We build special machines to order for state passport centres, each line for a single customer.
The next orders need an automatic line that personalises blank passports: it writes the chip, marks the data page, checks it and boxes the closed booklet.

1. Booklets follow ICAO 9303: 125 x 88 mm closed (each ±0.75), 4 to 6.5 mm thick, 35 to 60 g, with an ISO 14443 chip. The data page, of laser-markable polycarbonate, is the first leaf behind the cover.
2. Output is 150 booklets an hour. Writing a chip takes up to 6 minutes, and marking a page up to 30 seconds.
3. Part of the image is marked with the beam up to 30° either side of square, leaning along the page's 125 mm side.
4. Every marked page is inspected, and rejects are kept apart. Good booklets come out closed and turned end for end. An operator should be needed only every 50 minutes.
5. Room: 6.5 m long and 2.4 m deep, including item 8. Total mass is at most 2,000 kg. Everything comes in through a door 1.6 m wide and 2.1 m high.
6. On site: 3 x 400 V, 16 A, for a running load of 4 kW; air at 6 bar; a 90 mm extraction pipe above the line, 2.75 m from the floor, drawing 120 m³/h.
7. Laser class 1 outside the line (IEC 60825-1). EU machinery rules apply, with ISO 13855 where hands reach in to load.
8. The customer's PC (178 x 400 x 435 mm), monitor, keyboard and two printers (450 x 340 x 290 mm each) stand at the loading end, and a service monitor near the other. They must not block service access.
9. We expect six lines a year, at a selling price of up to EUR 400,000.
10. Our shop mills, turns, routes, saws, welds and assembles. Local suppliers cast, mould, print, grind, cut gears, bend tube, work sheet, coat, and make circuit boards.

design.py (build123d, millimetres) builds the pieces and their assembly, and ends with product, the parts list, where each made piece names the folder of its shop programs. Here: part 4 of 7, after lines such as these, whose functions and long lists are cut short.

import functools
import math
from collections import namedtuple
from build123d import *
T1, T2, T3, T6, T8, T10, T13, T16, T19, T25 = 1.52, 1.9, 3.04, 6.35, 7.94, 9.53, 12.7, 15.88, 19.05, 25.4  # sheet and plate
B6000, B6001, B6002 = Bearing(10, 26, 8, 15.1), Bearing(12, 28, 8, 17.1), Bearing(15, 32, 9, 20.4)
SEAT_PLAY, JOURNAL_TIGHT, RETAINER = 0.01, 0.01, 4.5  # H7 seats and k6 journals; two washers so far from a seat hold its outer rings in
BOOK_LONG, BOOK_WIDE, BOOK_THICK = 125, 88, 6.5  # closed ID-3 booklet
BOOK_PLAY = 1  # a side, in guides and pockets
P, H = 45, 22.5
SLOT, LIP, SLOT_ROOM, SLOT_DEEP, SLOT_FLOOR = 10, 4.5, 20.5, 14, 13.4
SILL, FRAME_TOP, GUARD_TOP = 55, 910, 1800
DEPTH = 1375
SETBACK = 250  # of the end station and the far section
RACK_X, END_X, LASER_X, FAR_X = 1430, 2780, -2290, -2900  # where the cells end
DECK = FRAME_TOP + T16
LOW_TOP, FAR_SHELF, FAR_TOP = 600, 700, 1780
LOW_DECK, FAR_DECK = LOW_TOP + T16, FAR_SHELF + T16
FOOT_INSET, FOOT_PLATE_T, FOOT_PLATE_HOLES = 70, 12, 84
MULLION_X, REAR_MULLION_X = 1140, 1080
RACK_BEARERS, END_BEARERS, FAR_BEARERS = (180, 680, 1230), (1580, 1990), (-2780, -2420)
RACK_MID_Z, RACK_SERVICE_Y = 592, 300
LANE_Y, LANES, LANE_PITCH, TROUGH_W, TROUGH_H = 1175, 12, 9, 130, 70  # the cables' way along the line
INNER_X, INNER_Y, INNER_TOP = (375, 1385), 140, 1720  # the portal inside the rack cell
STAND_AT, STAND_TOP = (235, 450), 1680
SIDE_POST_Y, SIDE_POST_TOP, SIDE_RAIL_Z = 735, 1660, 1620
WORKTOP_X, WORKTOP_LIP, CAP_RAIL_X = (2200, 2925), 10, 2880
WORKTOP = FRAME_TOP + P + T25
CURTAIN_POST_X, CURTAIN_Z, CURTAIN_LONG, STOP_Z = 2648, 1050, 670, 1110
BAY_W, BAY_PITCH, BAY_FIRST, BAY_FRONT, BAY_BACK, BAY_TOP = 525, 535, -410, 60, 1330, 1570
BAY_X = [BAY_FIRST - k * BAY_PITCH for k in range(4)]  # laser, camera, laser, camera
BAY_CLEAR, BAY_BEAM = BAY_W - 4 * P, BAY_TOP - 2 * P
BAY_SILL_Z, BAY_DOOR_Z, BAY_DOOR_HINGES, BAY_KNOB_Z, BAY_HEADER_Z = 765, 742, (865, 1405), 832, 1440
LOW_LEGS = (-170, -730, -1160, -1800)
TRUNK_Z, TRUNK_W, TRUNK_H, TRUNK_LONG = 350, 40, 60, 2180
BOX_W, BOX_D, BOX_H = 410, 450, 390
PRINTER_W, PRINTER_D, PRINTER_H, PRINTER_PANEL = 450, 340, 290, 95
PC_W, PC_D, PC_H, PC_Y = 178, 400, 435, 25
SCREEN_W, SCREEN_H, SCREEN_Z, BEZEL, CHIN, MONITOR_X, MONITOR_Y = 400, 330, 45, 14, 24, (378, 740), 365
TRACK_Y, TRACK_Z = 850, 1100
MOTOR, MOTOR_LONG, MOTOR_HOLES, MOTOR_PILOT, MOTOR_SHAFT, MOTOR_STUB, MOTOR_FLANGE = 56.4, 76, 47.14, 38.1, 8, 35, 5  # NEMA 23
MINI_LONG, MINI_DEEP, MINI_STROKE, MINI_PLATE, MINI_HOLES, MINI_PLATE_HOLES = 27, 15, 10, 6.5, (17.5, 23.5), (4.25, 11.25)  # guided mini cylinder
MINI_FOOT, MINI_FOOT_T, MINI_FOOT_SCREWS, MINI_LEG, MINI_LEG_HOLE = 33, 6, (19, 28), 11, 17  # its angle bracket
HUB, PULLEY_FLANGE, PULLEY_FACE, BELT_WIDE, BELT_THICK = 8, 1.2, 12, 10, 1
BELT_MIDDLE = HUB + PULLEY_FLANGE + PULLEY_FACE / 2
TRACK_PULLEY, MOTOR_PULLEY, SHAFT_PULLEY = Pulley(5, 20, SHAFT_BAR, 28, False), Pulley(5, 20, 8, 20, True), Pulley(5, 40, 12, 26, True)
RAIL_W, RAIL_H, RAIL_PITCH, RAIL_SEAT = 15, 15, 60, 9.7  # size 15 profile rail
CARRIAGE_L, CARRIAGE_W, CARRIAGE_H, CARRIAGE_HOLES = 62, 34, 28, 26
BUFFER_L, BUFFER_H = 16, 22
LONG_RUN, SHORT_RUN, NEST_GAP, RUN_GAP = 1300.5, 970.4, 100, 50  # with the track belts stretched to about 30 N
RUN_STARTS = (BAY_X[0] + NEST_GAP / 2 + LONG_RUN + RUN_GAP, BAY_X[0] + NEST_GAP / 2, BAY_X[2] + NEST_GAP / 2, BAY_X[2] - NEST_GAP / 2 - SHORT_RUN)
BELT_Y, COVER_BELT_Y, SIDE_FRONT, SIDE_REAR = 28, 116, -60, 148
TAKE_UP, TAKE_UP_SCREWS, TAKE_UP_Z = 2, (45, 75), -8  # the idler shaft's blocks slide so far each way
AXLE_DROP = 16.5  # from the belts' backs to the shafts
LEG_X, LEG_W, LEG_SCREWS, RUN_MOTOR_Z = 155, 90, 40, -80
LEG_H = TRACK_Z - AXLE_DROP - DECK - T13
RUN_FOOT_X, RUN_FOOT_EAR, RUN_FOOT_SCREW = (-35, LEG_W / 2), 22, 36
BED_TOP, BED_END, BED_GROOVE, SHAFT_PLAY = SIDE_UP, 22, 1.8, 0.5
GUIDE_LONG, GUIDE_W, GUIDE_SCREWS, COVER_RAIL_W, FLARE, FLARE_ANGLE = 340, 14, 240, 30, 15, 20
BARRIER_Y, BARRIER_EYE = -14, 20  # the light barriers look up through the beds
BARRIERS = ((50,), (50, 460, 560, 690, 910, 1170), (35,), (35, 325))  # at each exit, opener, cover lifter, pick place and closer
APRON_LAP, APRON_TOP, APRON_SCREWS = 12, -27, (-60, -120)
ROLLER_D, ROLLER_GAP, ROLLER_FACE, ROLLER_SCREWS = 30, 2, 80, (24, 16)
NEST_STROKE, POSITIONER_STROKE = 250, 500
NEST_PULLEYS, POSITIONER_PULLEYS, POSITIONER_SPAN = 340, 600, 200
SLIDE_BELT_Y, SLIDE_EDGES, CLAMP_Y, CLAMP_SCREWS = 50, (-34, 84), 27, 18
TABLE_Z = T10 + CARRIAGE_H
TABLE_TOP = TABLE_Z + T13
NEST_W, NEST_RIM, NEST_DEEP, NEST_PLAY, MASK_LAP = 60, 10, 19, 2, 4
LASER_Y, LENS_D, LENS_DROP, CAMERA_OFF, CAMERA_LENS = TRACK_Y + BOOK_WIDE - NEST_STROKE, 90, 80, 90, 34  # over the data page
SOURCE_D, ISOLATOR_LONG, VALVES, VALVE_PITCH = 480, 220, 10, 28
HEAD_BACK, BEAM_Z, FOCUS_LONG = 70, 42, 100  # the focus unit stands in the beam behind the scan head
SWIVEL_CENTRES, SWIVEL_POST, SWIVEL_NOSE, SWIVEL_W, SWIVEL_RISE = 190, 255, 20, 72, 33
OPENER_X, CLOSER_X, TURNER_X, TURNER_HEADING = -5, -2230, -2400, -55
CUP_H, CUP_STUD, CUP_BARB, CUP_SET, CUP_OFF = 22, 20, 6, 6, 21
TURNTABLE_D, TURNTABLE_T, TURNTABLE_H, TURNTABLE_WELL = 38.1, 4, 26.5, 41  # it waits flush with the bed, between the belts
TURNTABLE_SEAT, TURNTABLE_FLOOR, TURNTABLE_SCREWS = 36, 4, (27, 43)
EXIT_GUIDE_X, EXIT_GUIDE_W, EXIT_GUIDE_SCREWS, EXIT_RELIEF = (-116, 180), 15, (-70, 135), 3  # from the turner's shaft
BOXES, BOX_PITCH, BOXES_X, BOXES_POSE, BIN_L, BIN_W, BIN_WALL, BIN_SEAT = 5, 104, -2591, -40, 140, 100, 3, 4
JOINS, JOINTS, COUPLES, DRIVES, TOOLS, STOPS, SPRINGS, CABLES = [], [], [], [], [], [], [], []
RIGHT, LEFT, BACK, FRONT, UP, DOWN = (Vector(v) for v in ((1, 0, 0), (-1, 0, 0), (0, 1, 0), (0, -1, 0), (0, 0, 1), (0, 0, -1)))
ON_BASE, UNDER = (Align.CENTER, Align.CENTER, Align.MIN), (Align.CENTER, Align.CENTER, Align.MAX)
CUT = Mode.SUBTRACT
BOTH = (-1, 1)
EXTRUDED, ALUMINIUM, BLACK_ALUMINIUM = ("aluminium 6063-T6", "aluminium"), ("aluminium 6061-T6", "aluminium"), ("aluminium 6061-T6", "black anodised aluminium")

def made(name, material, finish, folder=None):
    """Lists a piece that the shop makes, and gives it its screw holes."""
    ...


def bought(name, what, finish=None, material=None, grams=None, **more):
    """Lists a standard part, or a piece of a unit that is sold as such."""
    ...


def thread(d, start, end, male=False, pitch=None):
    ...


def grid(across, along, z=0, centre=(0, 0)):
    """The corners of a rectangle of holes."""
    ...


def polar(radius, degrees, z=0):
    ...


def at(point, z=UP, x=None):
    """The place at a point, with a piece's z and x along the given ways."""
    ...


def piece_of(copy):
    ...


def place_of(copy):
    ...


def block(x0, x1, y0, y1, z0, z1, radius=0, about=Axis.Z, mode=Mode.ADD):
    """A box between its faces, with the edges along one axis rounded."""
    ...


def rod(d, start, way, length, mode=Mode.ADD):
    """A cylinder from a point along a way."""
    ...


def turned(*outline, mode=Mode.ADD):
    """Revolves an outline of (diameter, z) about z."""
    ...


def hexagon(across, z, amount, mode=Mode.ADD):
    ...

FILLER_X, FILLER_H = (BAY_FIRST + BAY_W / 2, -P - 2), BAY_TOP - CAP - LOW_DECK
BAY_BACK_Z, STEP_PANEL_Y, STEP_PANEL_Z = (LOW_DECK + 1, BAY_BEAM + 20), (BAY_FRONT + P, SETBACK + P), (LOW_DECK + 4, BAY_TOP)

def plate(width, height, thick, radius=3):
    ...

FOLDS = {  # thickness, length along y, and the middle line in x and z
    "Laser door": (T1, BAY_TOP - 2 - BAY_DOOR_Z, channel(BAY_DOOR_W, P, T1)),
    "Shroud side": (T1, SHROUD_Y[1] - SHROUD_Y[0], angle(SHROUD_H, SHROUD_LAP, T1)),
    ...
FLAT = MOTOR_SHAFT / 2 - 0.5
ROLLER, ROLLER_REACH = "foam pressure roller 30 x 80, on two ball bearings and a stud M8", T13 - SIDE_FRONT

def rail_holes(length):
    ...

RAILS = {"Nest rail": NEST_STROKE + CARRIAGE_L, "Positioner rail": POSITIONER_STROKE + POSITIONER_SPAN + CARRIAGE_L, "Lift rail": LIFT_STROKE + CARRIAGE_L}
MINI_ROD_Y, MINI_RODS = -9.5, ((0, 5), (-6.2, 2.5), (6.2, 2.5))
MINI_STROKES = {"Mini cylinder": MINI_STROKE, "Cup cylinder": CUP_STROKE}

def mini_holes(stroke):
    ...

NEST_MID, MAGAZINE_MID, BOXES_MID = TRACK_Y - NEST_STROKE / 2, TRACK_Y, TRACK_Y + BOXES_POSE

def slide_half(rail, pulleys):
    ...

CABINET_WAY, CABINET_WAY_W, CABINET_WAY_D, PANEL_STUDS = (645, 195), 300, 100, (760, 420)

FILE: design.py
@bought("Reader box", "steel enclosure 410 x 390 x 450 with filter fan 24 V and two 12-channel ISO 14443 readers", "#e6dad2 paint", "mild steel", 24000,
        threads=[thread(4, (p.X, p.Y, BOX_H), (p.X, p.Y, BOX_H - 12)) for p in grid(44, 0, centre=(BOX_W - 60, 60))]
        + [thread(6, (p.X, p.Y, 0), (p.X, p.Y, 16)) for p in grid(300, 0, centre=(BOX_W / 2, 150))])
def make_reader_box():
    with BuildPart() as box:
        block(0, BOX_W, 0, BOX_D, 0, BOX_H, 5)
        block(BOX_W, BOX_W + 12, 90, 380, 40, 310, 6, Axis.X)  # the fan's grille
        for z in range(60, 290, 20):
            block(BOX_W + 6, BOX_W + 12, 110, 360, z, z + 10, mode=CUT)
        for p in grid(44, 0, BOX_H, (BOX_W - 60, 60)):
            rod(4, p, DOWN, 12, CUT)
        for p in grid(300, 0, 0, (BOX_W / 2, 150)):
            rod(6, p, UP, 16, CUT)
    return box.part


TOWER, TOWER_STEM, TOWER_TIER = "signal tower 60, 24 V, red, amber and green, with buzzer, on a stem", 120, 45


@bought("Signal tower stem", TOWER, "black plastic", "ABS", 180)
def make_signal_tower_stem():
    with BuildPart() as stem:
        turned((0, 0), (60, 0), (60, 5), (24, 5), (24, TOWER_STEM - 30), (60, TOWER_STEM - 22), (60, TOWER_STEM), (0, TOWER_STEM))
    return stem.part


def tower_tier(k, tall=TOWER_TIER):
    with BuildPart() as tier:
        rod(60, (0, 0, TOWER_STEM + k * TOWER_TIER), UP, tall)
        chamfer(tier.edges().filter_by(GeomType.CIRCLE), 1.5)
    return tier.part


@bought("Signal tower red lamp", TOWER, "#c0281e plastic", "PC", 50)
def make_signal_tower_red_lamp():
    return tower_tier(0)


@bought("Signal tower amber lamp", TOWER, "#e8a030 plastic", "PC", 50)
def make_signal_tower_amber_lamp():
    return tower_tier(1)


@bought("Signal tower green lamp", TOWER, "#2f5a3a plastic", "PC", 50)
def make_signal_tower_green_lamp():
    return tower_tier(2)


@bought("Signal tower buzzer", TOWER, "black plastic", "ABS", 70)
def make_signal_tower_buzzer():
    return tower_tier(3, 65)


CURTAIN, CURTAIN_OFF = "safety light curtain bar, type 4, 670 long, 14 mm, 24 V", 50


@bought("Curtain bracket", "end bracket for a light curtain bar 36 x 36", "black plastic", "PA6-GF30", 70)
def make_curtain_bracket():
    with BuildPart() as bracket:
        block(0, CURTAIN_OFF + 22, -22, 22, -16, 5, 4)
        block(0, 7, -15, 15, -50, 0)
        block(CURTAIN_OFF - 18.05, CURTAIN_OFF + 18.05, -18.05, 18.05, 0, 5, 4, mode=CUT)
        rod(16, (CURTAIN_OFF, 0, 0), DOWN, 16, CUT)  # for the plug
    return bracket.part


@bought("Light curtain window", CURTAIN, "#2e2422 plastic", "PC", 40)
def make_light_curtain_window():
    with BuildPart() as window:
        block(CURTAIN_OFF - 14, CURTAIN_OFF + 14, -18, -16, 0, CURTAIN_LONG)
    return window.part


@bought("Light curtain bar", CURTAIN, "#ecd760 paint", "aluminium 6063", 900)
def make_light_curtain_bar():
    with BuildPart() as bar:
        block(CURTAIN_OFF - 18, CURTAIN_OFF + 18, -18, 18, 0, CURTAIN_LONG, 4)
        block(CURTAIN_OFF - 14, CURTAIN_OFF + 14, -18, -16, 0, CURTAIN_LONG, mode=CUT)
        block(CURTAIN_OFF - 6, CURTAIN_OFF + 6, 17, 18, 15, CURTAIN_LONG - 15, mode=CUT)
        for z in (30, 62):  # status lamps
            block(CURTAIN_OFF - 4, CURTAIN_OFF + 4, 15, 18, z, z + 16, 3, Axis.Y, CUT)
    return bar.part


STOP = "emergency stop station, 40 mm head, twist release, 2 NC"


@bought("Stop button box", STOP, "#e0c030 plastic", "PC", 130)
def make_stop_button_box():
    with BuildPart() as box:
        block(-21, 21, -32, 32, 0, 42, 5)
        block(-12, 12, -55, 55, 0, 7, 4)
    return box.part


@bought("Stop button head", STOP, "#a01e1e plastic", "PA6", 20)
def make_stop_button_head():
    with BuildPart() as head:
        turned((0, 42), (22, 42), (22, 54), (40, 56), (40, 63), (30, 68), (0, 69))
    return head.part


RESET = "reset station, lit push button 22 mm, 24 V, 1 NO"


@bought("Reset button box", RESET, "light grey plastic", "PC", 80)
def make_reset_button_box():
    with BuildPart() as box:
        block(-22, 22, -20, 20, 0, 40, 5)
        block(-45, 45, -12, 12, 0, 7, 4)
    return box.part


@bought("Reset button head", RESET, "#2a5aa8 plastic", "PA6", 10)
def make_reset_button_head():
    with BuildPart() as head:
        turned((0, 40), (29, 40), (29, 48), (23, 49), (23, 51), (0, 51))
    return head.part


@bought("Trunking", "slotted PVC cable trunking 40 x 60 with lid", "#d2bc9a plastic", "PVC", 1400)
def make_trunking():
    with BuildPart() as trunk:
        block(-TRUNK_LONG / 2, TRUNK_LONG / 2, -TRUNK_H / 2, TRUNK_H / 2, 0, TRUNK_W)
        block(-TRUNK_LONG / 2, TRUNK_LONG / 2, 2 - TRUNK_H / 2, TRUNK_H / 2 - 2, 2.5, TRUNK_W - 2, mode=CUT)
        for x in BAY_X:  # fingers broken out for the leads
            block(x - LASER_X / 2 - 215, x - LASER_X / 2 + 215, TRUNK_H / 2 - 2, TRUNK_H / 2, 6, TRUNK_W - 6, mode=CUT)
    return trunk.part


VALVE_PORTS = [Vector((k - (VALVES - 1) / 2) * VALVE_PITCH, 0, 112) for k in range(VALVES)]


@bought("Valve island", "valve island, ten 5/2 valves with vacuum ejectors, fieldbus node and a 24 V load supply of their own, 6 bar", "#5a504c plastic", "aluminium 6061", 2600,
        threads=[thread(5, p, p + DOWN * 8) for p in VALVE_PORTS])
def make_valve_island():
    with BuildPart() as island:
        block(-175, 175, -22, 22, 0, 7, 4)
        block(-150, 150, -22, 22, 0, 60)
        for p in VALVE_PORTS:
            block(p.X + 2 - VALVE_PITCH / 2, p.X - 2 + VALVE_PITCH / 2, -22, 22, 60, 100, 2)
            rod(12, p, DOWN, 12)
            rod(5, p, DOWN, 8, CUT)
    return island.part


HOLDING_VALVE_H, HELD_PORTS = 26, (2, 1, 1)


@bought("Holding valve", "pilot-operated check valve M5 with manual release, 10 bar", "zinc steel", "brass", 18, threads=[thread(5, (0, 0, 0), (0, 0, -5), male=True)])
def make_holding_valve():
    # It keeps a clamp shut when the air is dumped; its pilot comes from its valve's other port
    with BuildPart() as valve:
        turned((0, -5), (5, -5), (5, 0), (10, 0), (10, HOLDING_VALVE_H), (0, HOLDING_VALVE_H))
        hexagon(12, 0, 14)
    return valve.part


@bought("Air service unit", "air service unit G1/4: two-channel safety dump valve 24 V, filter, regulator with gauge, pressure switch", "#c8b49c plastic", "aluminium A380", 1800)
def make_air_service_unit():
    with BuildPart() as unit:
        block(-175, 175, -22, 22, 0, 7, 4)
        block(-110, 110, -22, 22, 0, 115, 4)
        for x in (-55, 55):
            rod(40, (x, 0, 115), UP, 55)
    return unit.part


@bought("Cable chain", "plastic cable chain 30 x 45, radius 40", "#2a2030 plastic", "PA6-GF30", 700)
def make_cable_chain():
    tall = 530
    with BuildPart() as chain:
        block(-22, 22, -55, 55, -60, tall, 54, Axis.X)
        block(-22, 22, -28, 28, -60, tall - 27, 27, Axis.X, CUT)
        block(-22, 22, -55, 55, -60, 0, mode=CUT)
        block(-22, 22, 0, 55, 0, 160, mode=CUT)
        for z in range(30, tall - 60, 30):  # the joints between its links
            for y in (-55, 52):
                block(-22, 22, y, y + 3, z, z + 3, mode=CUT)
        block(-22, 22, -85, 5, 0, 7, 4)
    return chain.part


# ---------------------------------------------------------------- on the trolleys
PRINTER, PC, MONITOR, KEYBOARD = "A4 office laser printer, 230 V", "tower PC, 230 V", "19 inch monitor, 230 V", "USB keyboard"


def printer_slice(x0, x1, grow):
    with BuildSketch(Plane.YZ.offset(x0)) as side:
        Polygon((-grow, 0), (PRINTER_D, 0), (PRINTER_D, PRINTER_H + grow), (130, PRINTER_H + grow), (8 - grow, PRINTER_H - 28 + grow), (-grow, 150), align=None)
        fillet(side.vertices().filter_by(lambda v: v.Y > 200), 14)
    extrude(side.sketch, amount=x1 - x0, dir=RIGHT)


def printer_flap(x0, x1, start, end, mode=Mode.ADD):
    """A part of the open feed flap, which leans out 55 degrees."""
    flap = Plane(origin=(0, 6, 165), x_dir=RIGHT, z_dir=UP.rotate(Axis.X, 55))
    add(flap * Solid.make_box(x1 - x0, 10, end - start, Plane((x0, 0, start))), mode=mode)


@bought("Printer body", PRINTER, "#5c4a42 plastic", "ABS", 11000)
def make_printer_body():
    right = PRINTER_W - PRINTER_PANEL
    with BuildPart() as body:
        printer_slice(14, right, 0)
        block(55, right - 35, 135, 300, PRINTER_H - 60, PRINTER_H, 8, mode=CUT)  # output bin
        block(140, 220, 50, 95, PRINTER_H - 22, PRINTER_H, 5, mode=CUT)
        block(26, right - 12, 0, 40, 175, PRINTER_H - 45, mode=CUT)  # behind the flap
        block(60, right - 45, 0, 14, 22, 55, 6, Axis.Y, CUT)  # the paper drawer's grip
        block(14, right, 0, 3, 112, 116, mode=CUT)
        printer_flap(26, right - 12, 0, 105)
    return body.part


@bought("Printer covers", PRINTER, "#ece4de plastic", "ABS", 2200)
def make_printer_covers():
    right = PRINTER_W - PRINTER_PANEL
    with BuildPart() as covers:
        printer_slice(0, 14, 3)
        printer_slice(right, PRINTER_W, 3)
        block(right + 15, PRINTER_W - 15, 110, 150, PRINTER_H - 6, PRINTER_H + 3, 3, mode=CUT)  # display
        block(right + 28, PRINTER_W - 28, -3, 0, 22, 38, 6, Axis.Y, CUT)
        block(PRINTER_W - 4, PRINTER_W, 210, 280, 215, 232, 4, Axis.X, CUT)
        printer_flap(50, right - 70, 105, 160)
    return covers.part


@bought("PC case", PC, "#b09a88 paint", "mild steel", 10500)
def make_pc_case():
    with BuildPart() as case:
        block(0, PC_W, 14, PC_D, 0, PC_H, 4, Axis.Y)
        block(PC_W - 1.5, PC_W, PC_D - 70, PC_D - 30, PC_H - 90, PC_H - 60, 5, Axis.X, CUT)  # latch
    return case.part


@bought("PC front", PC, "black plastic", "ABS", 500)
def make_pc_front():
    with BuildPart() as front:
        block(4, PC_W - 4, 0, 14, 2, PC_H - 2, 3)
        for k in range(4):  # drive bays
            block(14, PC_W - 14, 0, 2, PC_H - 22 - 44 * k, PC_H - 20 - 44 * k, mode=CUT)
        for z in range(165, 235, 14):  # sockets
            block(PC_W / 2 - 7, PC_W / 2 + 7, 0, 6, z, z + 6, mode=CUT)
        rod(18, (PC_W / 2, 0, 140), BACK, 2, CUT)
    return front.part


def screen_area(front, room, mode=Mode.ADD):
    edge = BEZEL + room
    block(edge - SCREEN_W / 2, SCREEN_W / 2 - edge, front, 8, SCREEN_Z + CHIN + room, SCREEN_Z + SCREEN_H - edge, mode=mode)


def monitor_case():
    with BuildPart() as case:
        block(-SCREEN_W / 2, SCREEN_W / 2, 0, 30, SCREEN_Z, SCREEN_Z + SCREEN_H, 6, Axis.Y)
        block(-150, 150, 30, 55, SCREEN_Z + 40, SCREEN_Z + SCREEN_H - 40, 15, Axis.Y)
        block(-35, 35, 55, 80, 12, 230, 8)
        block(-115, 115, -60, 110, 0, 14, 30)
        screen_area(0, 0, CUT)
    return case.part


@bought("Monitor case", MONITOR, "#cfc4ba plastic", "ABS", 3600)
def make_monitor_case():
    return monitor_case()


@bought("Dark monitor case", MONITOR, "#2c2a2e plastic", "ABS", 3600)
def make_dark_monitor_case():
    return monitor_case()


@bought("Monitor screen", MONITOR, "#2c2a2e plastic", "glass", 1400)
def make_monitor_screen():
    with BuildPart() as screen:
        screen_area(3, 1.5)
    return screen.part


@bought("Keyboard case", KEYBOARD, "#cfc4ba plastic", "ABS", 600)
def make_keyboard_case():
    with BuildPart() as case:
        block(0, 450, 0, 160, 0, 16, 8)
    return case.part


@bought("Keyboard keys", KEYBOARD, "black plastic", "ABS", 250)
def make_keyboard_keys():
    with BuildPart() as keys:
        for x, columns in ((8, 15), (300, 3), (365, 4)):
            block(x, x + 19 * columns, 10, 148, 16, 19)
            with Locations((x + 9.5 * columns, 79, 19)):
                with GridLocations(19, 23, columns, 6):
                    Box(15, 17, 7, align=ON_BASE)
    return keys.part


@bought("Mouse", "USB mouse", "black plastic", "ABS", 90)
def make_mouse():
    with BuildPart() as mouse:
        block(-31, 31, -55, 55, 0, 34, 29)
        fillet(mouse.edges().group_by(Axis.Z)[-1], 22)
    return mouse.part


# ---------------------------------------------------------------- electrics and optics
def module(width, height, depth):
    """A case for the mounting plate, with an ear at each end and a row of plugs."""
    with BuildPart() as case:
        block(-width / 2, width / 2, -height / 2, height / 2, 0, depth, 2)
        block(-12, 12, -height / 2 - 16, height / 2 + 16, 0, 3, 3)
        block(4 - width / 2, width / 2 - 4, 4 - height / 2, 36 - height / 2, depth, depth + 12)
    return case.part


MODULES = {  # width, height, depth, and their places on the mounting plate
    "Mains unit": (110, 110, 80, [(300, 110)]),
    "Control supply": (60, 130, 125, [(200, 110)]),
    "Motor supply": (110, 130, 150, [(100, 110)]),
    "Safety controller": (80, 110, 115, [(-10, 110)]),
    "Drive contactor": (45, 85, 95, [(-85, 110), (-140, 110)]),
    "PLC": (160, 110, 90, [(-270, 110)]),
    "Industrial PC": (150, 160, 80, [(290, -90)]),
    "Network switch": (80, 130, 100, [(160, -90)]),
    "Servo drive": (50, 160, 150, [(80, -90), (15, -90)]),
    "Stepper driver": (70, 150, 110, [(-100 - 76 * k, -90) for k in range(4)]),
}


@bought("Mains unit", "mains filter, earth bar and circuit breakers, 3 x 400 V 16 A, with a 30 mA RCD for the sockets", "light grey plastic", "PA6", 1600)
def make_mains_unit():
    return module(*MODULES["Mains unit"][:3])


@bought("Control supply", "power supply 230 V to 24 V 20 A 480 W", "aluminium", "aluminium 6061", 1200)
def make_control_supply():
    return module(*MODULES["Control supply"][:3])


@bought("Motor supply", "power supply 400 V to 48 V 20 A 960 W", "aluminium", "aluminium 6061", 2500)
def make_motor_supply():
    return module(*MODULES["Motor supply"][:3])


@bought("Safety controller", "modular safety controller 24 V, two channels, semiconductor outputs 2 A, monitored reset, 12 ms", "#e0c030 plastic", "PA6", 450)
def make_safety_controller():
    return module(*MODULES["Safety controller"][:3])


@bought("Drive contactor", "contactor 3 x 25 A, coil 24 V, linked contacts", "dark grey plastic", "PA6", 400)
def make_drive_contactor():
    return module(*MODULES["Drive contactor"][:3])


@bought("PLC", "motion PLC 24 V with fieldbus, 32 inputs, 32 outputs", "dark grey plastic", "PC", 900)
def make_plc():
    return module(*MODULES["PLC"][:3])


@bought("Industrial PC", "fanless industrial PC 24 V 60 W for marking jobs and vision, gigabit Ethernet, video output", "black anodised aluminium", "aluminium 6061", 2200)
def make_industrial_pc():
    return module(*MODULES["Industrial PC"][:3])


@bought("Network switch", "industrial gigabit Ethernet switch 24 V, 16 ports, 8 with PoE, 60 W", "dark grey paint", "aluminium 6061", 1100)
def make_network_switch():
    return module(*MODULES["Network switch"][:3])


@bought("Servo drive", "servo drive 230 V 400 W, 8.5 A peak, brake output, safe torque off", "dark grey plastic", "PC", 1100)
def make_servo_drive():
    return module(*MODULES["Servo drive"][:3])


@bought("Stepper driver", "four-axis closed-loop stepper driver 48 V, 4.5 A an axis, brake outputs, safe torque off", "black paint", "aluminium 6061", 900)
def make_stepper_driver():
    return module(*MODULES["Stepper driver"][:3])


@made("Mounting plate", *ALUMINIUM)
def make_mounting_plate():
    return plate(PANEL_STUDS[0] + 30, PANEL_STUDS[1] + 30, T6)


@bought("Main switch", "enclosed main switch 3 x 400 V 25 A, lockable", "#e0c030 plastic", "PC", 350, threads=[thread(5, p, p + UP * 14) for p in grid(60, 0)])
def make_main_switch():
    with BuildPart() as switch:
        block(-42, 42, -42, 42, 0, 45, 6)
        rod(56, (0, 0, 45), UP, 6)
        block(-7, 7, -30, 30, 51, 68, 4)
        for p in grid(60, 0):
            rod(5, p, UP, 14, CUT)
    return switch.part


@bought("Supply inlet", "IEC 60309 wall inlet, 400 V 16 A, five poles", "#c0281e plastic", "PA6", 220, threads=[thread(5, p, p + UP * 14) for p in grid(60, 0)])
def make_supply_inlet():
    with BuildPart() as inlet:
        block(-38, 38, -38, 38, 0, 16, 6)
        turned((0, 16), (62, 16), (62, 70), (56.5, 70), (56.5, 33), (0, 33))
        with Locations((0, 0, 33)):
            with PolarLocations(13.25, 5):
                Cylinder(2.5, 35, align=ON_BASE)
        for p in grid(60, 0):
            rod(5, p, UP, 14, CUT)
    return inlet.part


@bought("Socket strip", "socket strip, six outlets, 230 V 16 A, with switch and fuse", "black plastic", "PC", 450)
def make_socket_strip():
    with BuildPart() as strip:
        block(-150, 150, -22, 14, 0, 48, 4, Axis.X)
        block(-172, 172, -10, 10, 0, 3, 4)
    return strip.part


@bought("Upright trunking", "PVC cable trunking 40 x 40 with lid", "#dccfc2 plastic", "PVC", 200, threads=[thread(5, p, p + UP * 8) for p in grid(0, 300)])
def make_upright_trunking():
    with BuildPart() as trunk:
        block(-20, 20, -195, 195, 0, 40)
        block(-18, 18, -195, 195, 8, 38, mode=CUT)
        for p in grid(0, 300):
            rod(5, p, UP, 8, CUT)
    return trunk.part


SOURCE_SCREWS = grid(220, 360, centre=(0, SOURCE_D / 2))


@bought("Laser source", "pulsed ytterbium fibre laser 20 W, 1,064 nm, air-cooled, 230 V 400 W, with three-axis scan controller", "dark grey paint", "mild steel", 24000,
        threads=[thread(6, p, p + UP * 14) for p in SOURCE_SCREWS])
def make_laser_source():
    with BuildPart() as source:
        block(-135, 135, 0, SOURCE_D, 0, 200, 4)
        for p in SOURCE_SCREWS:
            rod(6, p, UP, 14, CUT)
        for x in range(-100, 101, 20):  # air inlet
            block(x - 4, x + 4, 0, 4, 30, 170, mode=CUT)
    return source.part


@bought("Scan head", "two-mirror galvanometer scan head with flat-field lens M85 x 1, 140 mm field", "black anodised aluminium", "aluminium 6061", 3400)
def make_scan_head():
    with BuildPart() as head:
        block(-52, 52, -55, HEAD_BACK, 0, 2 * BEAM_Z, 3)
        block(-75, 75, -40, 60, 0, 8, 5)
        rod(LENS_D, (0, 0, 0), DOWN, LENS_DROP)
        rod(LENS_D - 10, (0, 0, -LENS_DROP), UP, 4, CUT)
    return head.part


@bought("Focus unit", "dynamic focus unit for a scan head, moving lens, +-35 mm at the page, with the fibre's collimator and isolator", "black anodised aluminium", "aluminium 6061", 1900)
def make_focus_unit():
    """The scan controller's third axis. It takes up the lens's +-3, and follows the tilted page, +-29 at the window's ends."""
    with BuildPart() as unit:
        block(-40, 40, 0, FOCUS_LONG, 0, 2 * BEAM_Z, 3)
        block(-60, 60, 10, FOCUS_LONG - 10, 0, 8, 5)
        rod(46, (0, FOCUS_LONG, BEAM_Z), BACK, ISOLATOR_LONG)
    return unit.part


@bought("Camera", "network camera, PoE, with C-mount lens and red and infrared light", "black anodised aluminium", "aluminium 6061", 260)
def make_camera():
    with BuildPart() as camera:
        block(-36, 36, -20, 20, 0, 6, 4)
        block(-15, 15, -15, 15, 0, 55, 2)
        rod(CAMERA_LENS, (0, 0, 0), DOWN, 60)
    return camera.part


@bought("Page reader", "code reader, PoE, with light, on an angle foot", "#4a3c38 plastic", "aluminium 6061", 450)
def make_page_reader():
    with BuildPart() as reader:
        block(-12, 12, -62, 62, 0, 7, 4)
        block(-35, 35, -38, 38, 0, 110, 10, Axis.X)
        rod(30, (-35, 0, 70), LEFT, 24)
        rod(36, (-55, 10, 81), DOWN.rotate(Axis.X, -42), 55)  # it looks past the stand at the opened booklet
    return reader.part


@bought("Light barrier", "diffuse light barrier 24 V, M8 plug", "black plastic", "ABS", 20)
def make_light_barrier():
    with BuildPart() as barrier:
        block(-8, 8, -10, BARRIER_EYE + 4.5, 0, 11, 2)
        rod(6, (0, BARRIER_EYE, 0), UP, 1, CUT)
    return barrier.part


@bought("Home sensor", "inductive home sensor 24 V, 5 mm", "#e07820 plastic", "PBT-GF30", 15)
def make_home_sensor():
    with BuildPart() as sensor:
        block(-8, 8, -6, 6, 0, 24, 1)
        block(-22, 8, -6, 6, 0, 7, 1)
    return sensor.part


# ---------------------------------------------------------------- building the frames
def feet(bench, sill, xs, y):
    for x in xs:
        bench.hole(sill, "clear", 12, (x, y, SILL), UP, P - 5)
        bench.mount(["Foot plate"], (x, y, SILL), grid(FOOT_PLATE_HOLES, 0, SILL, (x, y)), DOWN, RIGHT, FOOT_PLATE_T, 8)
        foot = bench.aside(f"foot {x:.0f} {y:.0f}")
        foot.put_unit(["Levelling foot stud", "Levelling foot base"], (x, y, 0))
        foot.put("Foot nut", (x, y, SILL - FOOT_PLATE_T - 6))
        bench.fit(foot, DOWN, 70)


def lay_deck(bench, unit, copy, points, along, thick=T16, sunk=0):
    """Lowers a deck, with what is screwed to it from below, onto hammer nuts."""
    bench.slot_nuts(8, points, UP, along)
    bench.fit(unit, UP, 300)
    bench.slot_screws(8, points, UP, thick - sunk, [copy], sunk=sunk)


def couple_cells(bench, post, points, out):
    """Screws a cell's post to the hammer nuts in its neighbour's."""
    bench.slot_screws(8, points, out, P - SLOT_DEEP, [post], sunk=SLOT_DEEP)


def holding_valves(bench, number):
    """On an island's first ports, which feed the spine clamps or the platens."""
    bench.put_all("Holding valve", [place_of(f"Valve island-{number}") * Pos(p) for p in VALVE_PORTS[:HELD_PORTS[number - 1]]], DOWN, 10)


def rack_frame(line):
    b, cell = line.aside("rack frame"), {}
    for wall, y, out, wide_post, top, mullion_x in (("front", H, FRONT, "Rack wide post", "Rack top rail", MULLION_X), ("rear", DEPTH - H, BACK, "Base wide post", "Rack rear rail", REAR_MULLION_X)):
        left, right = b.strut("Rack post", (H, y, SILL), UP), b.strut(wide_post, (RACK_X - P, y, SILL), UP)
        sill = b.between("Rack sill", (P, y, SILL + P), RIGHT, left, right, out, UP)
        beam = b.between("Rack beam", (P, y, FRAME_TOP - P), RIGHT, left, right, out, UP)
        mullion = b.strut("Mullion", (mullion_x + H, y, FRAME_TOP), UP)
        b.butt(mullion, beam)
        rail = b.strut(top, (0, y, GUARD_TOP - H), RIGHT, UP)
        for post in (left, mullion, right)[:3 if wall == "front" else 2]:
            b.butt(post, rail)
        b.cap(rail)
        feet(b, sill, (P + FOOT_INSET, RACK_X - 2 * P - FOOT_INSET), y)
        cell[wall] = dict(left=left, right=right, sill=sill, beam=beam, mullion=mullion, top=rail)

    def across(name, x, z, member, come):
        return b.between(name, (x, P, z), BACK, cell["front"][member], cell["rear"][member], come)

    for z in (SILL + P, FRAME_TOP - P):
        across("Cross rail", H, z, "left", LEFT)
        across("Cross rail", RACK_X - H, z, "right", RIGHT)
    sides = across("Service cross rail", H, RACK_MID_Z, "left", LEFT), across("Service cross rail", RACK_X - P - H, RACK_MID_Z, "right", RIGHT)
    b.between("Service rail", (P, RACK_SERVICE_Y, RACK_MID_Z), RIGHT, *sides, UP)
    points = [Vector(x, LANE_Y, RACK_MID_Z + H) for x in (H, RACK_X - P - H)]
    b.mount(["Cable trough"], at(sum(points, Vector()) / 2, DOWN, BACK), points, UP, BACK, T1, kind="Button screw")
    for x, name in ((520, "Valve island"), (950, "Air service unit")):
        b.mount([name], at((x, RACK_SERVICE_Y, RACK_MID_Z - H), DOWN), grid(326, 0, RACK_MID_Z - H, (x, RACK_SERVICE_Y)), DOWN, RIGHT, 7)
    holding_valves(b, 1)
    for x in RACK_BEARERS:
        across("Cross rail", x, FRAME_TOP - H, "beam", UP)
    line.fit(b)

    top = line.aside("rack deck")
    plate_ = top.put("Rack deck", (0, 0, FRAME_TOP))
    posts = [top.strut("Inner post", (x, INNER_Y, DECK), UP) for x in INNER_X]
    rail = top.strut("Inner rail", (INNER_X[0] - H, INNER_Y, INNER_TOP - H), RIGHT, UP)
    for post in posts:
        top.stand(post, plate_, T16)
        top.butt(post, rail)
    top.stand(top.strut("Camera stand", (*STAND_AT, DECK), UP, wide=BACK), plate_, T16, sunk=9)
    reader = Vector(STAND_AT[0], STAND_AT[1] - P, STAND_TOP - 110)
    top.mount(["Page reader"], at(reader, FRONT), [reader + UP * z for z in (-52, 52)], FRONT, UP, 7)
    lay_deck(line, top, plate_, [Vector(x, y, FRAME_TOP) for x in RACK_BEARERS for y in (220, 950)], BACK)
    cell["deck"] = plate_
    return cell


def end_frame(line):
    b, cell = line.aside("end frame"), {}
    for wall, y, out, first in (("front", SETBACK + H, FRONT, "Guard post"), ("rear", DEPTH - H, BACK, "Base post")):
        left, right = b.strut(first, (RACK_X + H, y, SILL), UP), b.strut("Corner post", (END_X - P, y, SILL), UP)
        cell[wall] = dict(left=left, right=right)
        for key, name, z, core in (("sill", "End sill", SILL + P, 0), ("beam", "End beam", FRAME_TOP - P, 1)):
            cell[wall][key] = rail = b.strut(name, (RACK_X + P, y, z), RIGHT, out, UP)
            b.butt(rail, left)
            b.butt(rail, right, cores=[core])
        feet(b, cell[wall]["sill"], (RACK_X + P + FOOT_INSET, END_X - 2 * P - FOOT_INSET), y)
    front, rear = cell["front"], cell["rear"]
    cell["backing"] = b.strut("Corner backing post", (END_X - H, SETBACK + P + H, SILL), UP)
    for z, core in ((SILL + P, 1), (FRAME_TOP - P, 0)):
        cell["wall top" if z > 2 * P + SILL else "wall bottom"] = rail = b.strut("End wall beam", (END_X - H, SETBACK + 2 * P, z), BACK, RIGHT, UP)
        b.butt(rail, front["right"], cell["backing"], cores=[core])
        b.butt(rail, rear["right"], cores=[core])
    b.between("Short cross rail", (RACK_X + H, SETBACK + P, SILL + P), BACK, front["left"], rear["left"], LEFT)
    for x in END_BEARERS:
        b.between("Short cross rail", (x, SETBACK + P, FRAME_TOP - H), BACK, front["beam"], rear["beam"], UP)
    for y in (SETBACK + H, DEPTH - H):
        points = [(x, y, FRAME_TOP) for x in (2320, 2560)]
        b.slot_nuts(8, points, UP, RIGHT)
        rail = b.strut("Worktop rail", (WORKTOP_X[0], y, FRAME_TOP + H), RIGHT, UP)
        couple_cells(b, rail, points, UP)
        b.cap(rail)
    points = [(RACK_X, DEPTH - H, z) for z in (300, 660)]
    line.slot_nuts(8, points, RIGHT, UP)
    line.fit(b, RIGHT, 300)
    couple_cells(line, rear["left"], points, RIGHT)

    top = line.aside("end deck")
    cell["deck"] = top.put("End deck", (0, 0, FRAME_TOP))
    side_post = top.strut("Side post", (RACK_X + H, SIDE_POST_Y, DECK), UP)
    top.stand(side_post, cell["deck"], T16)
    lay_deck(line, top, cell["deck"], [Vector(x, y, FRAME_TOP) for x in END_BEARERS for y in (400, 690)], BACK)
    line.between("Side rail", (RACK_X + H, SETBACK + P, SIDE_RAIL_Z), BACK, front["left"], side_post, RIGHT)

    top = line.aside("worktop")
    cell["worktop"] = top.put("Worktop", (0, 0, WORKTOP - T25))
    cell["curtain posts"] = [top.strut("Curtain post", (CURTAIN_POST_X, y, WORKTOP), UP) for y in (SETBACK + H, DEPTH - H)]
    for post in cell["curtain posts"]:
        top.stand(post, cell["worktop"], T25, sunk=9)
    lay_deck(line, top, cell["worktop"], [Vector(x, y, WORKTOP - T25) for x in (2240, 2820) for y in (SETBACK + H, DEPTH - H)], RIGHT, T25, 9)
    return cell


def bay_frame(bench, k):
    x, b, bay = BAY_X[k], bench.aside(f"bay {k + 1}"), {}
    for wall, y, inward in (("front", BAY_FRONT + P, BACK), ("rear", BAY_BACK - P, FRONT)):
        bay[wall] = [b.strut("Bay post", (x + s * (BAY_W / 2 - P), y, LOW_DECK), UP, wide=LEFT if wall == "rear" else RIGHT) for s in BOTH]
        if wall == "front" or k % 2:  # a laser's source goes in and out behind
            bay[wall + " sill"] = b.between("Bay sill", Vector(x - BAY_CLEAR / 2, y, BAY_SILL_Z) + inward * H, RIGHT, *bay[wall], UP)
    for side, s in enumerate(BOTH):
        b.between("Bay bearer", (x + s * (BAY_CLEAR / 2 + H), BAY_FRONT + 2 * P, FRAME_TOP - H), BACK, bay["front"][side], bay["rear"][side], UP)
    for s in BOTH if k % 2 == 0 else ():
        corner, inward = Vector(x + s * BAY_CLEAR / 2, BAY_FRONT + P + H, BAY_SILL_Z - H), LEFT * s
        b.slot_nuts(6, [corner + inward * 60], DOWN, RIGHT)
        gusset = b.mount(["Gusset"], at(corner, UP, inward), [corner + DOWN * 60], inward, UP, 7)
        b.slot_screws(6, [corner + inward * 60], DOWN, 7, [gusset])
    bench.fit(b)
    return bay


def laser_frame(line):
    b, cell = line.aside("laser base"), {}
    for wall, y, out in (("front", H, FRONT), ("rear", DEPTH - H, BACK)):
        left, right = b.strut("Low post", (LASER_X + H, y, SILL), UP), b.strut("Low post", (-H, y, SILL), UP)
        sill = b.between("Laser sill", (LASER_X + P, y, SILL + P), RIGHT, left, right, out, UP)
        ledge = b.between("Ledge rail", (LASER_X + P, y, LOW_TOP - H), RIGHT, left, right, out)
        feet(b, sill, (LASER_X + P + FOOT_INSET, -950, -P - FOOT_INSET), y)
        cell[wall] = dict(left=left, right=right, sill=sill, ledge=ledge)
    front, rear = cell["front"], cell["rear"]
    for z in (SILL + P, LOW_TOP - P - H):
        b.between("Cross rail", (LASER_X + H, P, z), BACK, front["left"], rear["left"], LEFT)
        b.between("Cross rail", (-H, P, z), BACK, front["right"], rear["right"], RIGHT)
    leg_y = BAY_FRONT + P + H
    for x in LOW_LEGS:
        rails = [b.between("Leg rail", (x, P, z), BACK, front[key], rear[key], UP) for key, z in (("sill", SILL + P + H), ("ledge", LOW_TOP - H))]
        b.between("Low leg", (x, leg_y, SILL + 2 * P), UP, *rails, RIGHT)
    points = [Vector(x, leg_y - H, TRUNK_Z) for x in LOW_LEGS]
    b.slot_nuts(6, points, FRONT, UP)
    trunk = b.put("Trunking", at((LASER_X / 2, leg_y - H, TRUNK_Z), FRONT), FRONT, 60)
    for point in points:
        b.hole(trunk, "sunk", 8, point + FRONT * 2.5, FRONT, TRUNK_W)
    b.slot_screws(6, points, FRONT, 2.5, [trunk], sunk=TRUNK_W)
    joints = [(0, y, 300) for y in (H, DEPTH - H)]
    line.slot_nuts(8, joints, LEFT, UP)
    line.fit(b, LEFT, 300)
    for wall, point in zip((front, rear), joints):
        couple_cells(line, wall["right"], [point], LEFT)

    top = line.aside("bays")
    low = top.put("Low deck", (0, 0, LOW_TOP))
    cell["bays"] = [bay_frame(top, k) for k in range(4)]
    for bay in cell["bays"]:
        for post in bay["front"] + bay["rear"]:
            top.stand(post, low, T16, cores=[0, 3], sunk=9)
    for x in BAY_X[::2]:
        hood = top.put("Source hood", (x, BAY_FRONT + 100, LOW_DECK), FRONT, 260)
        top.screws(5, 12, grid(312, 0, LOW_DECK + T1, (x, BAY_FRONT + 170)), DOWN, [hood], low)
    cell["filler posts"] = [top.strut("Filler post", (FILLER_X[1] + H, y, LOW_DECK), UP) for y in (BAY_FRONT + H, BAY_BACK - H)]
    for post in cell["filler posts"]:
        top.stand(post, low, T16, sunk=9)
        top.cap(post)
    for x, name in ((BAY_X[0] + 10, "Air service unit"), (BAY_X[1], "Valve island"), (BAY_X[3], "Valve island"), (BAY_X[2], "Air service unit")):
        unit = top.put(name, at((x, P + 28, LOW_TOP), DOWN), DOWN)
        top.screws(6, 20, grid(326, 0, LOW_TOP - 7, (x, P + 28)), UP, [unit], low)
    for number in (2, 3):
        holding_valves(top, number)
    upper = top.aside("deck")
    cell["deck"] = upper.put("Laser deck", (0, 0, FRAME_TOP))
    for x in (OPENER_X, CLOSER_X):
        upper.stand(upper.strut("Swivel post", (x - H, TRACK_Y + BOOK_WIDE / 2 + SWIVEL_POST, DECK), UP), cell["deck"], T16, sunk=9)
    cell["turner post"] = upper.strut("Turner post", Vector(TURNER_X, TRACK_Y, DECK) + polar(SWIVEL_POST, TURNER_HEADING), UP, wide=polar(1, TURNER_HEADING + 90))
    upper.stand(cell["turner post"], cell["deck"], T16, sunk=9)
    lay_deck(top, upper, cell["deck"], [Vector(x - BAY_CLEAR / 2 - H, y, FRAME_TOP) for x in BAY_X for y in (300, 1100)], BACK)
    lay_deck(line, top, low, [Vector(x, y, LOW_TOP) for x in (-2000, -950, -90) for y in (H, DEPTH - H)], RIGHT, sunk=9)
    for x in BAY_X[::2]:
        corner = Vector(x, BAY_FRONT + 220, LOW_DECK)
        line.put("Laser source", corner, BACK, DEPTH - corner.Y)
        line.screws(6, 25, [corner + p + DOWN * T16 for p in SOURCE_SCREWS], UP, [low])
    return cell


def far_frame(line):
    b, cell = line.aside("far frame"), {}
    for wall, y, out in (("front", SETBACK + H, FRONT), ("rear", DEPTH - H, BACK)):
        left, right = b.strut("Far post", (FAR_X + H, y, SILL), UP), b.strut("Far post", (LASER_X - H, y, SILL), UP)
        sill = b.between("Far sill", (FAR_X + P, y, SILL + P), RIGHT, left, right, out, UP)
        middle, _ = (b.between("Far rail", (FAR_X + P, y, z), RIGHT, left, right, out) for z in (FAR_SHELF - H, FAR_TOP - H))
        feet(b, sill, (FAR_X + P + FOOT_INSET, LASER_X - P - FOOT_INSET), y)
        cell[wall] = dict(left=left, right=right, middle=middle, sill=sill)
    front, rear = cell["front"], cell["rear"]
    for key, x, come, heights in (("left", FAR_X + H, LEFT, (SILL + P, FAR_SHELF - P - H, FAR_TOP - P - H)), ("right", LASER_X - H, RIGHT, (SILL + P, FAR_TOP - P - H))):
        cell[key + " rails"] = [b.between("Short cross rail", (x, SETBACK + P, z), BACK, front[key], rear[key], come) for z in heights]
    for x in FAR_BEARERS:
        b.between("Short cross rail", (x, SETBACK + P, FAR_SHELF - H), BACK, front["middle"], rear["middle"], UP)
    points = [Vector(x, y, FAR_SHELF) for x in FAR_BEARERS for y in (400, 1250)]
    b.slot_nuts(8, points, UP, BACK)
    cell["deck"] = b.put("Far deck", (0, 0, FAR_SHELF))
    b.slot_screws(8, points, UP, T16, [cell["deck"]])
    positioner(b, "boxes", cell["deck"], (BOXES_X, BOXES_MID, FAR_DECK), BOXES_POSE, box_tray)
    b.mount(["Step panel"], at((LASER_X, sum(STEP_PANEL_Y) / 2, sum(STEP_PANEL_Z) / 2), RIGHT), [(LASER_X, SETBACK + H, z) for z in (760, 1100, 1440)], RIGHT, UP, T2, kind="Button screw")
    points = [(LASER_X, DEPTH - H, z) for z in (300, 430)]
    line.slot_nuts(8, points, LEFT, UP)
    line.fit(b, LEFT, 400)
    couple_cells(line, rear["right"], points, LEFT)
    return cell


# ---------------------------------------------------------------- building the stations
def bearing(bench, size, place, way, turning, shaft=None):
    """Its outer ring slides into its seat; its inner ring is pressed onto its shaft."""
    _, inner = bench.put_unit([f"Outer ring {size}", f"Inner ring {size}"], place, way, 30, turning)
    if shaft:
        JOINS.append([inner, shaft, "press"])
    return inner


def retain(bench, housing, place, size):
    """Two washers lap over a bearing's outer ring."""
    b, points = bench.in_place(place), grid(size.outside + 2 * RETAINER, 0)
    b.put_all("Retaining washer", points, UP, 10)
    b.screws(4, 8, [p + UP for p in points], DOWN, into=housing, kind="Button screw")


def home_sensor(bench, place, plate_):
    frame = Plane(place)
    bench.screws(4, 16, [frame.from_local_coords((-15, 0, 7))], -frame.z_dir, [bench.put("Home sensor", place, frame.z_dir, 40)], plate_)


def mini_cylinder(bench, name, place, holder, grip, kind="Mini cylinder"):
    """Screwed to a holder from behind; its plate is a body of its own, which goes out along -z."""
    frame, stroke = Plane(place), MINI_STROKES[kind]
    case, ram = bench.put_unit([kind, kind + " plate"], place, -frame.y_dir, 30, name)
    bench.screws(3, 16 if grip > T10 else 12, [frame.from_local_coords((0, grip, z)) for z in mini_holes(stroke)], -frame.y_dir, [holder])
    bench.joint(name, "slide", frame.from_local_coords((0, MINI_ROD_Y, 0)), -frame.z_dir, (0, stroke))
    STOPS.extend({"joint": name, "at": end, "between": [ram, case]} for end in (0, stroke))
    DRIVES.append({"joint": name, "by": [case, ram], "rated": 32, "peak": 40, "speed": 100})


def on_ram(bench, name, place, copy, grip, sunk=0):
    """Screws a piece to the plate of the cylinder at place."""
    frame = Plane(place)
    bench.screws(3, 8 if sunk else 12, [frame.from_local_coords((0, -y, sunk - grip - MINI_PLATE)) for y in MINI_PLATE_HOLES], frame.z_dir, [copy], sunk=sunk, body=name)


def bracketed_cylinder(bench, name, base, foot, away, along):
    """A mini cylinder on its angle bracket, whose heel stands at foot; it pushes through the base. Returns the cylinder's place."""
    b, across = bench.aside(name), along.cross(away)
    bracket = b.put("Cylinder bracket", at(foot - across * T10 / 2, across, along))
    place = at(foot + away * (MINI_LEG_HOLE - MINI_HOLES[0]), away, across)
    mini_cylinder(b, name, place, bracket, MINI_LEG)
    bench.fit(b, away, 40)
    points = [foot + along * x for x in MINI_FOOT_SCREWS]
    bench.screws(4, 12, [p + away * MINI_FOOT_T for p in points], -away, [bracket], kind="Button screw")
    for p in points:
        bench.hole(base, "tapped", 4, p - away * (T25 - NEST_DEEP), away, T25 - NEST_DEEP)
    return place

def suction_cup(bench, name, place):
    """A holder on the plate of the cylinder at place, and the cup screwed into it and locked by a nut."""
    b = bench.in_place(place * at((0, 0, -MINI_PLATE), DOWN), name)
    holder = b.put("Cup holder", (0, 0, 0), UP, 20)
    on_ram(bench, name, place, holder, T8)
    b.hole(holder, "tapped", 5, (0, CUP_OFF, T8), DOWN, T8)
    unit = b.aside(name + " cup")
    cup = unit.put("Suction cup", at((0, CUP_OFF, T8 + CUP_SET), DOWN))
    unit.put("Nut M5", (0, CUP_OFF, T8), DOWN, 30)
    b.fit(unit, UP, 30)
    TOOLS.append({"on": cup, "at": b.point((0, CUP_OFF, T8 + CUP_SET + CUP_H)), "payload_kg": 0.06})


def set_pulley(bench, name, size, place, body, flat=False):
    """Slides a pulley onto its shaft, hub first, and sets its screw."""
    frame = Plane(place)
    wheel = bench.put(name, place, frame.z_dir, 40, body)
    top = frame.from_local_coords(((FLAT if flat else size.bore / 2) + 6, 0, HUB / 2))
    bench.put("Set screw M4x6, thread lock", at(top, frame.x_dir, frame.z_dir), frame.x_dir, 12, body)
    return wheel


def stepper(bench, name, place, thick, pulley_name, size, geared=False):
    """A stepper in a plate's slots, its pulley on the far side; its rotor is a body of its own."""
    frame = Plane(place)
    case, rotor = bench.put_unit(["Geared stepper case", "Geared stepper output"] if geared else ["Stepper case", "Stepper rotor"], place, -frame.z_dir, 50, name)
    points = [frame.from_local_coords(p) for p in grid(MOTOR_HOLES, MOTOR_HOLES, -MOTOR_FLANGE)]
    bench.bolts(5, {T10: 20, T13: 25, T19: 30}[thick], points, frame.z_dir, MOTOR_FLANGE + thick, [case], "Flange nut M5")
    wheel = set_pulley(bench, pulley_name, size, place * Pos(0, 0, thick + 1), name, True)
    bench.joint(name, "hinge", frame.origin, frame.z_dir)
    return [case, rotor], wheel


def turntable(bench, bed):
    """It rises between the belts and presses the closed booklet against the turner's pads, 5.5 or more above them; it turns freely."""
    lift_, name = "turntable lift", "turntable"
    b = bench.aside(name, Pos(TURNER_X - RUN_STARTS[3], 0, BED_TOP - T13))
    top = T13 - TURNTABLE_H
    bracket = b.put("Turntable bracket", at((0, T10 / 2, 0), FRONT))
    mini_cylinder(b, lift_, at((sum(MINI_PLATE_HOLES) / 2, 0, top - T16 - MINI_PLATE), DOWN, BACK), bracket, MINI_LEG)
    ram = b.in_place(Location(), lift_)
    seat = ram.put("Turntable seat", (0, 0, top - T16), UP, 40)
    ram.screws(3, 8, grid(MINI_PLATE_HOLES[1] - MINI_PLATE_HOLES[0], 0, top - T16 + TURNTABLE_FLOOR), DOWN, [seat])
    inner = bearing(ram, 6000, (0, 0, top - B6000.width), UP, name)
    retain(ram, seat, Location((0, 0, top), 45), B6000)
    table = ram.put("Turntable", (0, 0, top), UP, 20, name)
    JOINS.append([inner, table, "press"])
    ram.joint(name, "hinge", (0, 0, top), DOWN)
    bench.fit(b, DOWN, 40)
    bench.screws(4, 16, [(TURNER_X - RUN_STARTS[3] + x, 0, BED_TOP - 4.7) for x in TURNTABLE_SCREWS], DOWN, [bed], bracket, sunk=4.7)
    TOOLS.append({"on": table, "at": b.point((0, 0, T13)), "payload_kg": 0.06})


def conveyor(line, number, run, decks, closed=(), opened=(), front_only=(), aprons=(), driven=0, rail="Cover rail", turning=False):
    """Belts that run toward x = 0: two under the pages, and one under an opened cover. closed, opened, front_only: where guides stand.
    aprons: the legs (0 or 1) that stand in a laser bay's side. driven: the x of the drive shaft. turning: it has the turntable and the exit guides."""
    name = f"transport {number}"
    b, size = line.aside(name, Pos(RUN_STARTS[number - 1], TRACK_Y, TRACK_Z - AXLE_DROP)), "Long" if run == LONG_RUN else "Short"
    idler, motor, idle, legs = name + " idler", name + " motor", run - driven, (LEG_X, run - LEG_X)
    inward = LEFT if driven else RIGHT  # from the drive shaft
    lanes = (BELT_Y, -BELT_Y, COVER_BELT_Y) if opened else (BELT_Y, -BELT_Y)

    def take_up(bench, side, y, out, shaft=None):
        """The idler shaft's block: pulled back until the belts are tight, and clamped by two screws in slots, which a spanner reaches from above."""
        slider = bench.put(("Right" if out.Y * inward.X < 0 else "Left") + " take-up block", at((idle, y, 0), -out, LEFT if out.Y < 0 else RIGHT), -out, 30)
        bench.screws(5, 25, [Vector(idle, y, TAKE_UP_Z) - inward * x + out * T13 for x in TAKE_UP_SCREWS], -out, into=slider, kind="Hex screw")
        return bearing(bench, 6001, at(Vector(idle, y, 0) - out * T13, out), -out, idler, shaft)

    rear = b.put(size + " conveyor side", at((0, SIDE_REAR + T13, 0), FRONT))
    inners = {name: bearing(b, 6001, at((driven, SIDE_REAR, 0), BACK), FRONT, name), idler: take_up(b, rear, SIDE_REAR, BACK)}
    wheels, shafts = {}, {}
    for x, body, shaft_name, inset in ((driven, name, "Drive shaft", 0), (idle, idler, "Idler shaft", T13)):
        axle = b.aside(shaft_name.lower(), body=body)
        shafts[body] = axle.put(shaft_name, at((x, SIDE_FRONT + inset + SHAFT_PLAY / 2, 0), BACK))
        ways = [BACK if y > 0 else FRONT for y in lanes]
        wheels[body] = [set_pulley(axle, "Track pulley", TRACK_PULLEY, at(Vector(x, y, 0) - way * (HUB + PULLEY_FACE / 2), way, UP), body) for y, way in zip(lanes, ways)]
        b.fit(axle, FRONT, 60)
        JOINS.append([inners[body], shafts[body], "press"])
        b.joint(body, "hinge", (x, 0, 0), FRONT)
    by, pinion = stepper(b, motor, at(Vector(driven, SIDE_REAR, RUN_MOTOR_Z) + inward * LEG_X, BACK, DOWN), T13, "Motor pulley", MOTOR_PULLEY)
    bed = b.put(size + " conveyor bed", (0, 0, BED_TOP - T13), FRONT)
    for x in BARRIERS[number - 1]:
        foot = Vector(x + BARRIER_EYE, BARRIER_Y, BED_TOP - T13)
        b.hole(bed, "pilot", 6, foot + LEFT * BARRIER_EYE, UP, T13)
        b.screws(4, 20, [foot + DOWN * 11], UP, [b.put("Light barrier", at(foot, DOWN, FRONT), DOWN, 20)], bed)
    if turning:
        turntable(b, bed)
    belts = [b.put_belt(size + " track belt", at((0, y, 0), FRONT)) for y in lanes]
    cheek = b.aside("front")
    front = cheek.put(size + " conveyor side", at((run, SIDE_FRONT - T13, 0), BACK, LEFT))
    bearing(cheek, 6001, at((driven, SIDE_FRONT, 0), FRONT), BACK, name, shafts[name])
    take_up(cheek, front, SIDE_FRONT, FRONT, shafts[idler])
    b.fit(cheek, FRONT, 40)
    sides = ((front, SIDE_FRONT - T13 / 2, BACK), (rear, SIDE_REAR + T13 / 2, FRONT))
    for side, y, way in sides:
        b.screws(5, 25, [Vector(x, y, BED_TOP - T13 / 2) - way * T13 / 2 for x in (95, run / 3, 2 * run / 3, run - 95)], way, [side], bed, fit="loose")  # the acetal grows more
    outside = SIDE_REAR + T13 + 1
    wheel = set_pulley(b, "Shaft pulley", SHAFT_PULLEY, at((driven, outside, 0), BACK, UP), name)
    drive = b.put_belt("Conveyor drive belt", at((driven, outside + BELT_MIDDLE, 0), BACK, inward * LEG_X + UP * RUN_MOTOR_Z))
    soles = b.put_all("Conveyor foot", [(x, 0, -LEG_H - T13) for x in legs], DOWN)
    for sole, x in zip(soles, legs):
        for side, y, _ in sides:
            b.screws(6, 20, grid(LEG_SCREWS, 0, -LEG_H - T6, (x, y)), UP, [sole], side, sunk=T6)
    for k in aprons:
        out = LEFT if k else RIGHT
        edge = legs[k] + out.X * LEG_W / 2
        apron = b.put("Track apron", at((edge, (SIDE_FRONT + SIDE_REAR) / 2, (APRON_TOP + 1 - LEG_H - T13) / 2), out, UP.cross(out)), out, 20)
        for side, y, _ in sides:
            b.screws(4, 10, [(edge + out.X * T1, y, z) for z in APRON_SCREWS], -out, [apron], side, kind="Button screw")
    edge = BOOK_WIDE / 2 + BOOK_PLAY
    guides = [(x, -edge, LEFT) for x in (*closed, *opened, *front_only)] + [(x, edge, RIGHT) for x in closed] + [(x, SIDE_REAR - GUIDE_W, RIGHT) for x in opened]
    for x, y, way in guides:
        stack = [b.put("Side guide", at((x, y, BED_TOP), UP, way))]
        if y > edge:
            stack.append(b.put(rail, (x, y + GUIDE_W - FOLDS[rail][1] / 2, BED_TOP + T10)))
        b.screws(4, 20, grid(GUIDE_SCREWS, 0, BED_TOP + T10 + T1 * (y > edge), (x, y + way.X * GUIDE_W / 2)), DOWN, stack, bed, kind="Button screw")
    for s in BOTH if turning else ():
        x = TURNER_X - RUN_STARTS[3]
        guide = b.put("Exit guide", at((x, s * edge, BED_TOP + T3 * (s < 0)), UP * s))
        b.screws(4, 16, [(x + along, s * (edge + (EXIT_GUIDE_W + EXIT_RELIEF) / 2), BED_TOP + T3) for along in EXIT_GUIDE_SCREWS], DOWN, [guide], bed, kind="Button screw")
    line.fit(b, UP, 200)
    for sole, x, deck_ in zip(soles, legs, decks):
        ears = (SIDE_FRONT - T13 - RUN_FOOT_EAR / 2, SIDE_REAR + T13 + RUN_FOOT_EAR / 2)
        line.screws(6, 25, [b.point((x + RUN_FOOT_SCREW, y, -LEG_H)) for y in ears], DOWN, [sole], deck_)
    COUPLES.append({"follows": motor, "drive": name, "between": [pinion, wheel], "belt": drive})
    COUPLES.append({"follows": idler, "drive": name, "between": [wheels[idler][0], wheels[name][0]], "belt": belts[0]})
    DRIVES.append({"joint": name, "by": by, "rated": 2, "peak": 2.4, "speed": 1800})
    return front


def exit_roller(line, side):
    """It keeps a booklet level until its tail leaves the belts, at 500 mm/s."""
    b, centre = line.aside("exit roller", at((RUN_STARTS[3], TRACK_Y + SIDE_FRONT - T13, TRACK_Z - AXLE_DROP), FRONT)), Vector(0, AXLE_DROP + ROLLER_GAP + ROLLER_D / 2)
    stand = b.put("Roller stand", (0, 0, 0))
    b.hole(stand, "tapped", 8, centre, UP, T10)
    b.put_unit(["Roller stud", "Foam roller"], at(centre, DOWN), DOWN, 20, b.name)
    b.joint(b.name, "hinge", centre + DOWN * ROLLER_REACH, UP)
    line.fit(b, UP, 80)
    line.screws(4, 20, [b.point(p) for p in grid(0, ROLLER_SCREWS[1], T10, (ROLLER_SCREWS[0], 0))], BACK, [stand], side)


def guide_rail(bench, name, place, base, offsets, body, buffers=True):
    """A rail screwed in every hole, its carriages run on from the end, and a buffer at each end."""
    frame, length = Plane(place), RAILS[name]
    rail = bench.put(name, place, frame.z_dir, 40)
    bench.screws(4, 16 if piece_of(base) != "Lift column" else 20, [frame.from_local_coords((x, 0, RAIL_SEAT)) for x in rail_holes(length)], -frame.z_dir, [rail], base, sunk=RAIL_H - RAIL_SEAT)
    carriages = [bench.put("Carriage", place * Pos(x, 0, 0), frame.x_dir, length / 2 - x + CARRIAGE_L / 2 + 2, body) for x in offsets]
    ends = []
    for s in BOTH if buffers else ():
        x = s * (length + BUFFER_L) / 2
        ends.append(bench.put("End buffer", place * Pos(x, 0, 0), frame.z_dir, 40))
        bench.screws(5, 30, [frame.from_local_coords((x, 0, BUFFER_H))], -frame.z_dir, ends[-1:], base)
    return carriages, ends


def belt_slide(bench, name, deck_, point, kind, stroke, pulleys, offsets, pose, load, after=None, **drive):
    """It runs along its x, which points to the front. load(bench, table) screws on what must go on from below."""
    b, rail = bench.aside(name, at(point, UP, FRONT)), kind + " rail"
    base = b.put("Nest slide base" if kind == "Nest" else "Positioner base", (0, 0, 0))
    carriages, ends = guide_rail(b, rail, Pos(0, 0, T10), base, [pose + x for x in offsets], name)
    by, pinion = stepper(b, name + " motor", at((-pulleys / 2, SLIDE_BELT_Y, 0), UP, BACK), T10, "Motor pulley", MOTOR_PULLEY, kind == "Positioner")
    b.hole(base, "tapped", 8, (pulleys / 2, SLIDE_BELT_Y, T10), DOWN, T10)
    _, idler = b.put_unit(["Idler stud", "Idler wheel"], (pulleys / 2, SLIDE_BELT_Y, T10), UP, 30, name + " idler")
    b.joint(name + " idler", "hinge", (pulleys / 2, SLIDE_BELT_Y, T10), UP)
    band = b.put_belt(kind + " belt", (-pulleys / 2, SLIDE_BELT_Y, T10 + 1 + BELT_MIDDLE))
    home_sensor(b, Pos(-stroke / 2, -26, T10), base)  # it sees the first carriage's flank
    bench.fit(b, UP, 220)
    half = slide_half(rail, pulleys) - 12
    bench.screws(6, 20, [b.point(p) for p in ((-half, -23, T10), (half, -23, T10), (-60, 76, T10), (60, 76, T10))], DOWN, [base], deck_)
    moving = bench.aside(name + " table", at(point, UP, FRONT) * Pos(pose, 0, 0), name)
    table = moving.put(kind + " table", (0, 0, TABLE_Z))
    clamp = moving.put("Belt clamp", (0, 0, 0), DOWN)
    moving.screws(4, 16, grid(CLAMP_SCREWS, 0, TABLE_TOP - 4.7, (0, CLAMP_Y)), DOWN, [table], sunk=4.7)
    carried = load(moving, table)
    bench.fit(moving, UP, 100)
    bench.screws(4, 12, [moving.point(p) for x in offsets for p in grid(CARRIAGE_HOLES, CARRIAGE_HOLES, TABLE_Z + 7.5, (x, 0))], DOWN, [], body=name)
    for x in offsets:
        for p in grid(CARRIAGE_HOLES, CARRIAGE_HOLES, TABLE_Z + 7.5, (x, 0)):
            moving.hole(table, "clear", 4, p, DOWN, 12)
            moving.hole(table, "sunk", 4, p, UP, T13 - 7.5)
    span = (-stroke / 2 - pose, stroke / 2 - pose)
    b.joint(name, "slide", (pose, 0, TABLE_Z), RIGHT, span, **({"after": after} if after else {}))
    STOPS.extend({"joint": name, "at": end, "between": [carriage, buffer]} for end, carriage, buffer in zip(span, (carriages[0], carriages[-1]), ends))
    COUPLES.append({"follows": name + " motor", "drive": name, "between": [pinion, clamp], "belt": band})
    COUPLES.append({"follows": name + " idler", "drive": name + " motor", "between": [idler, pinion], "belt": band})
    DRIVES.append({"joint": name, "by": by, **drive})
    return carried


def positioner(bench, name, deck_, point, pose, load):
    """load(bench, table) is called on the table, and returns what goes on after it is screwed down."""
    finish = belt_slide(bench, name, deck_, point, "Positioner", POSITIONER_STROKE, POSITIONER_PULLEYS, (-POSITIONER_SPAN / 2, POSITIONER_SPAN / 2), pose, load,
                        rated=200, peak=270, speed=200, brake=True)
    finish(bench)


def standoffs(b, points, under, thick, sunk=0):
    """Standoffs on a plate, screwed from below."""
    posts = b.put_all("Standoff", points)
    for post, p in zip(posts, points):
        b.screws(6, 25 if thick - sunk > 10 else 20, [Vector(p) + DOWN * (thick - sunk)], UP, [under], post, sunk=sunk)
    return posts
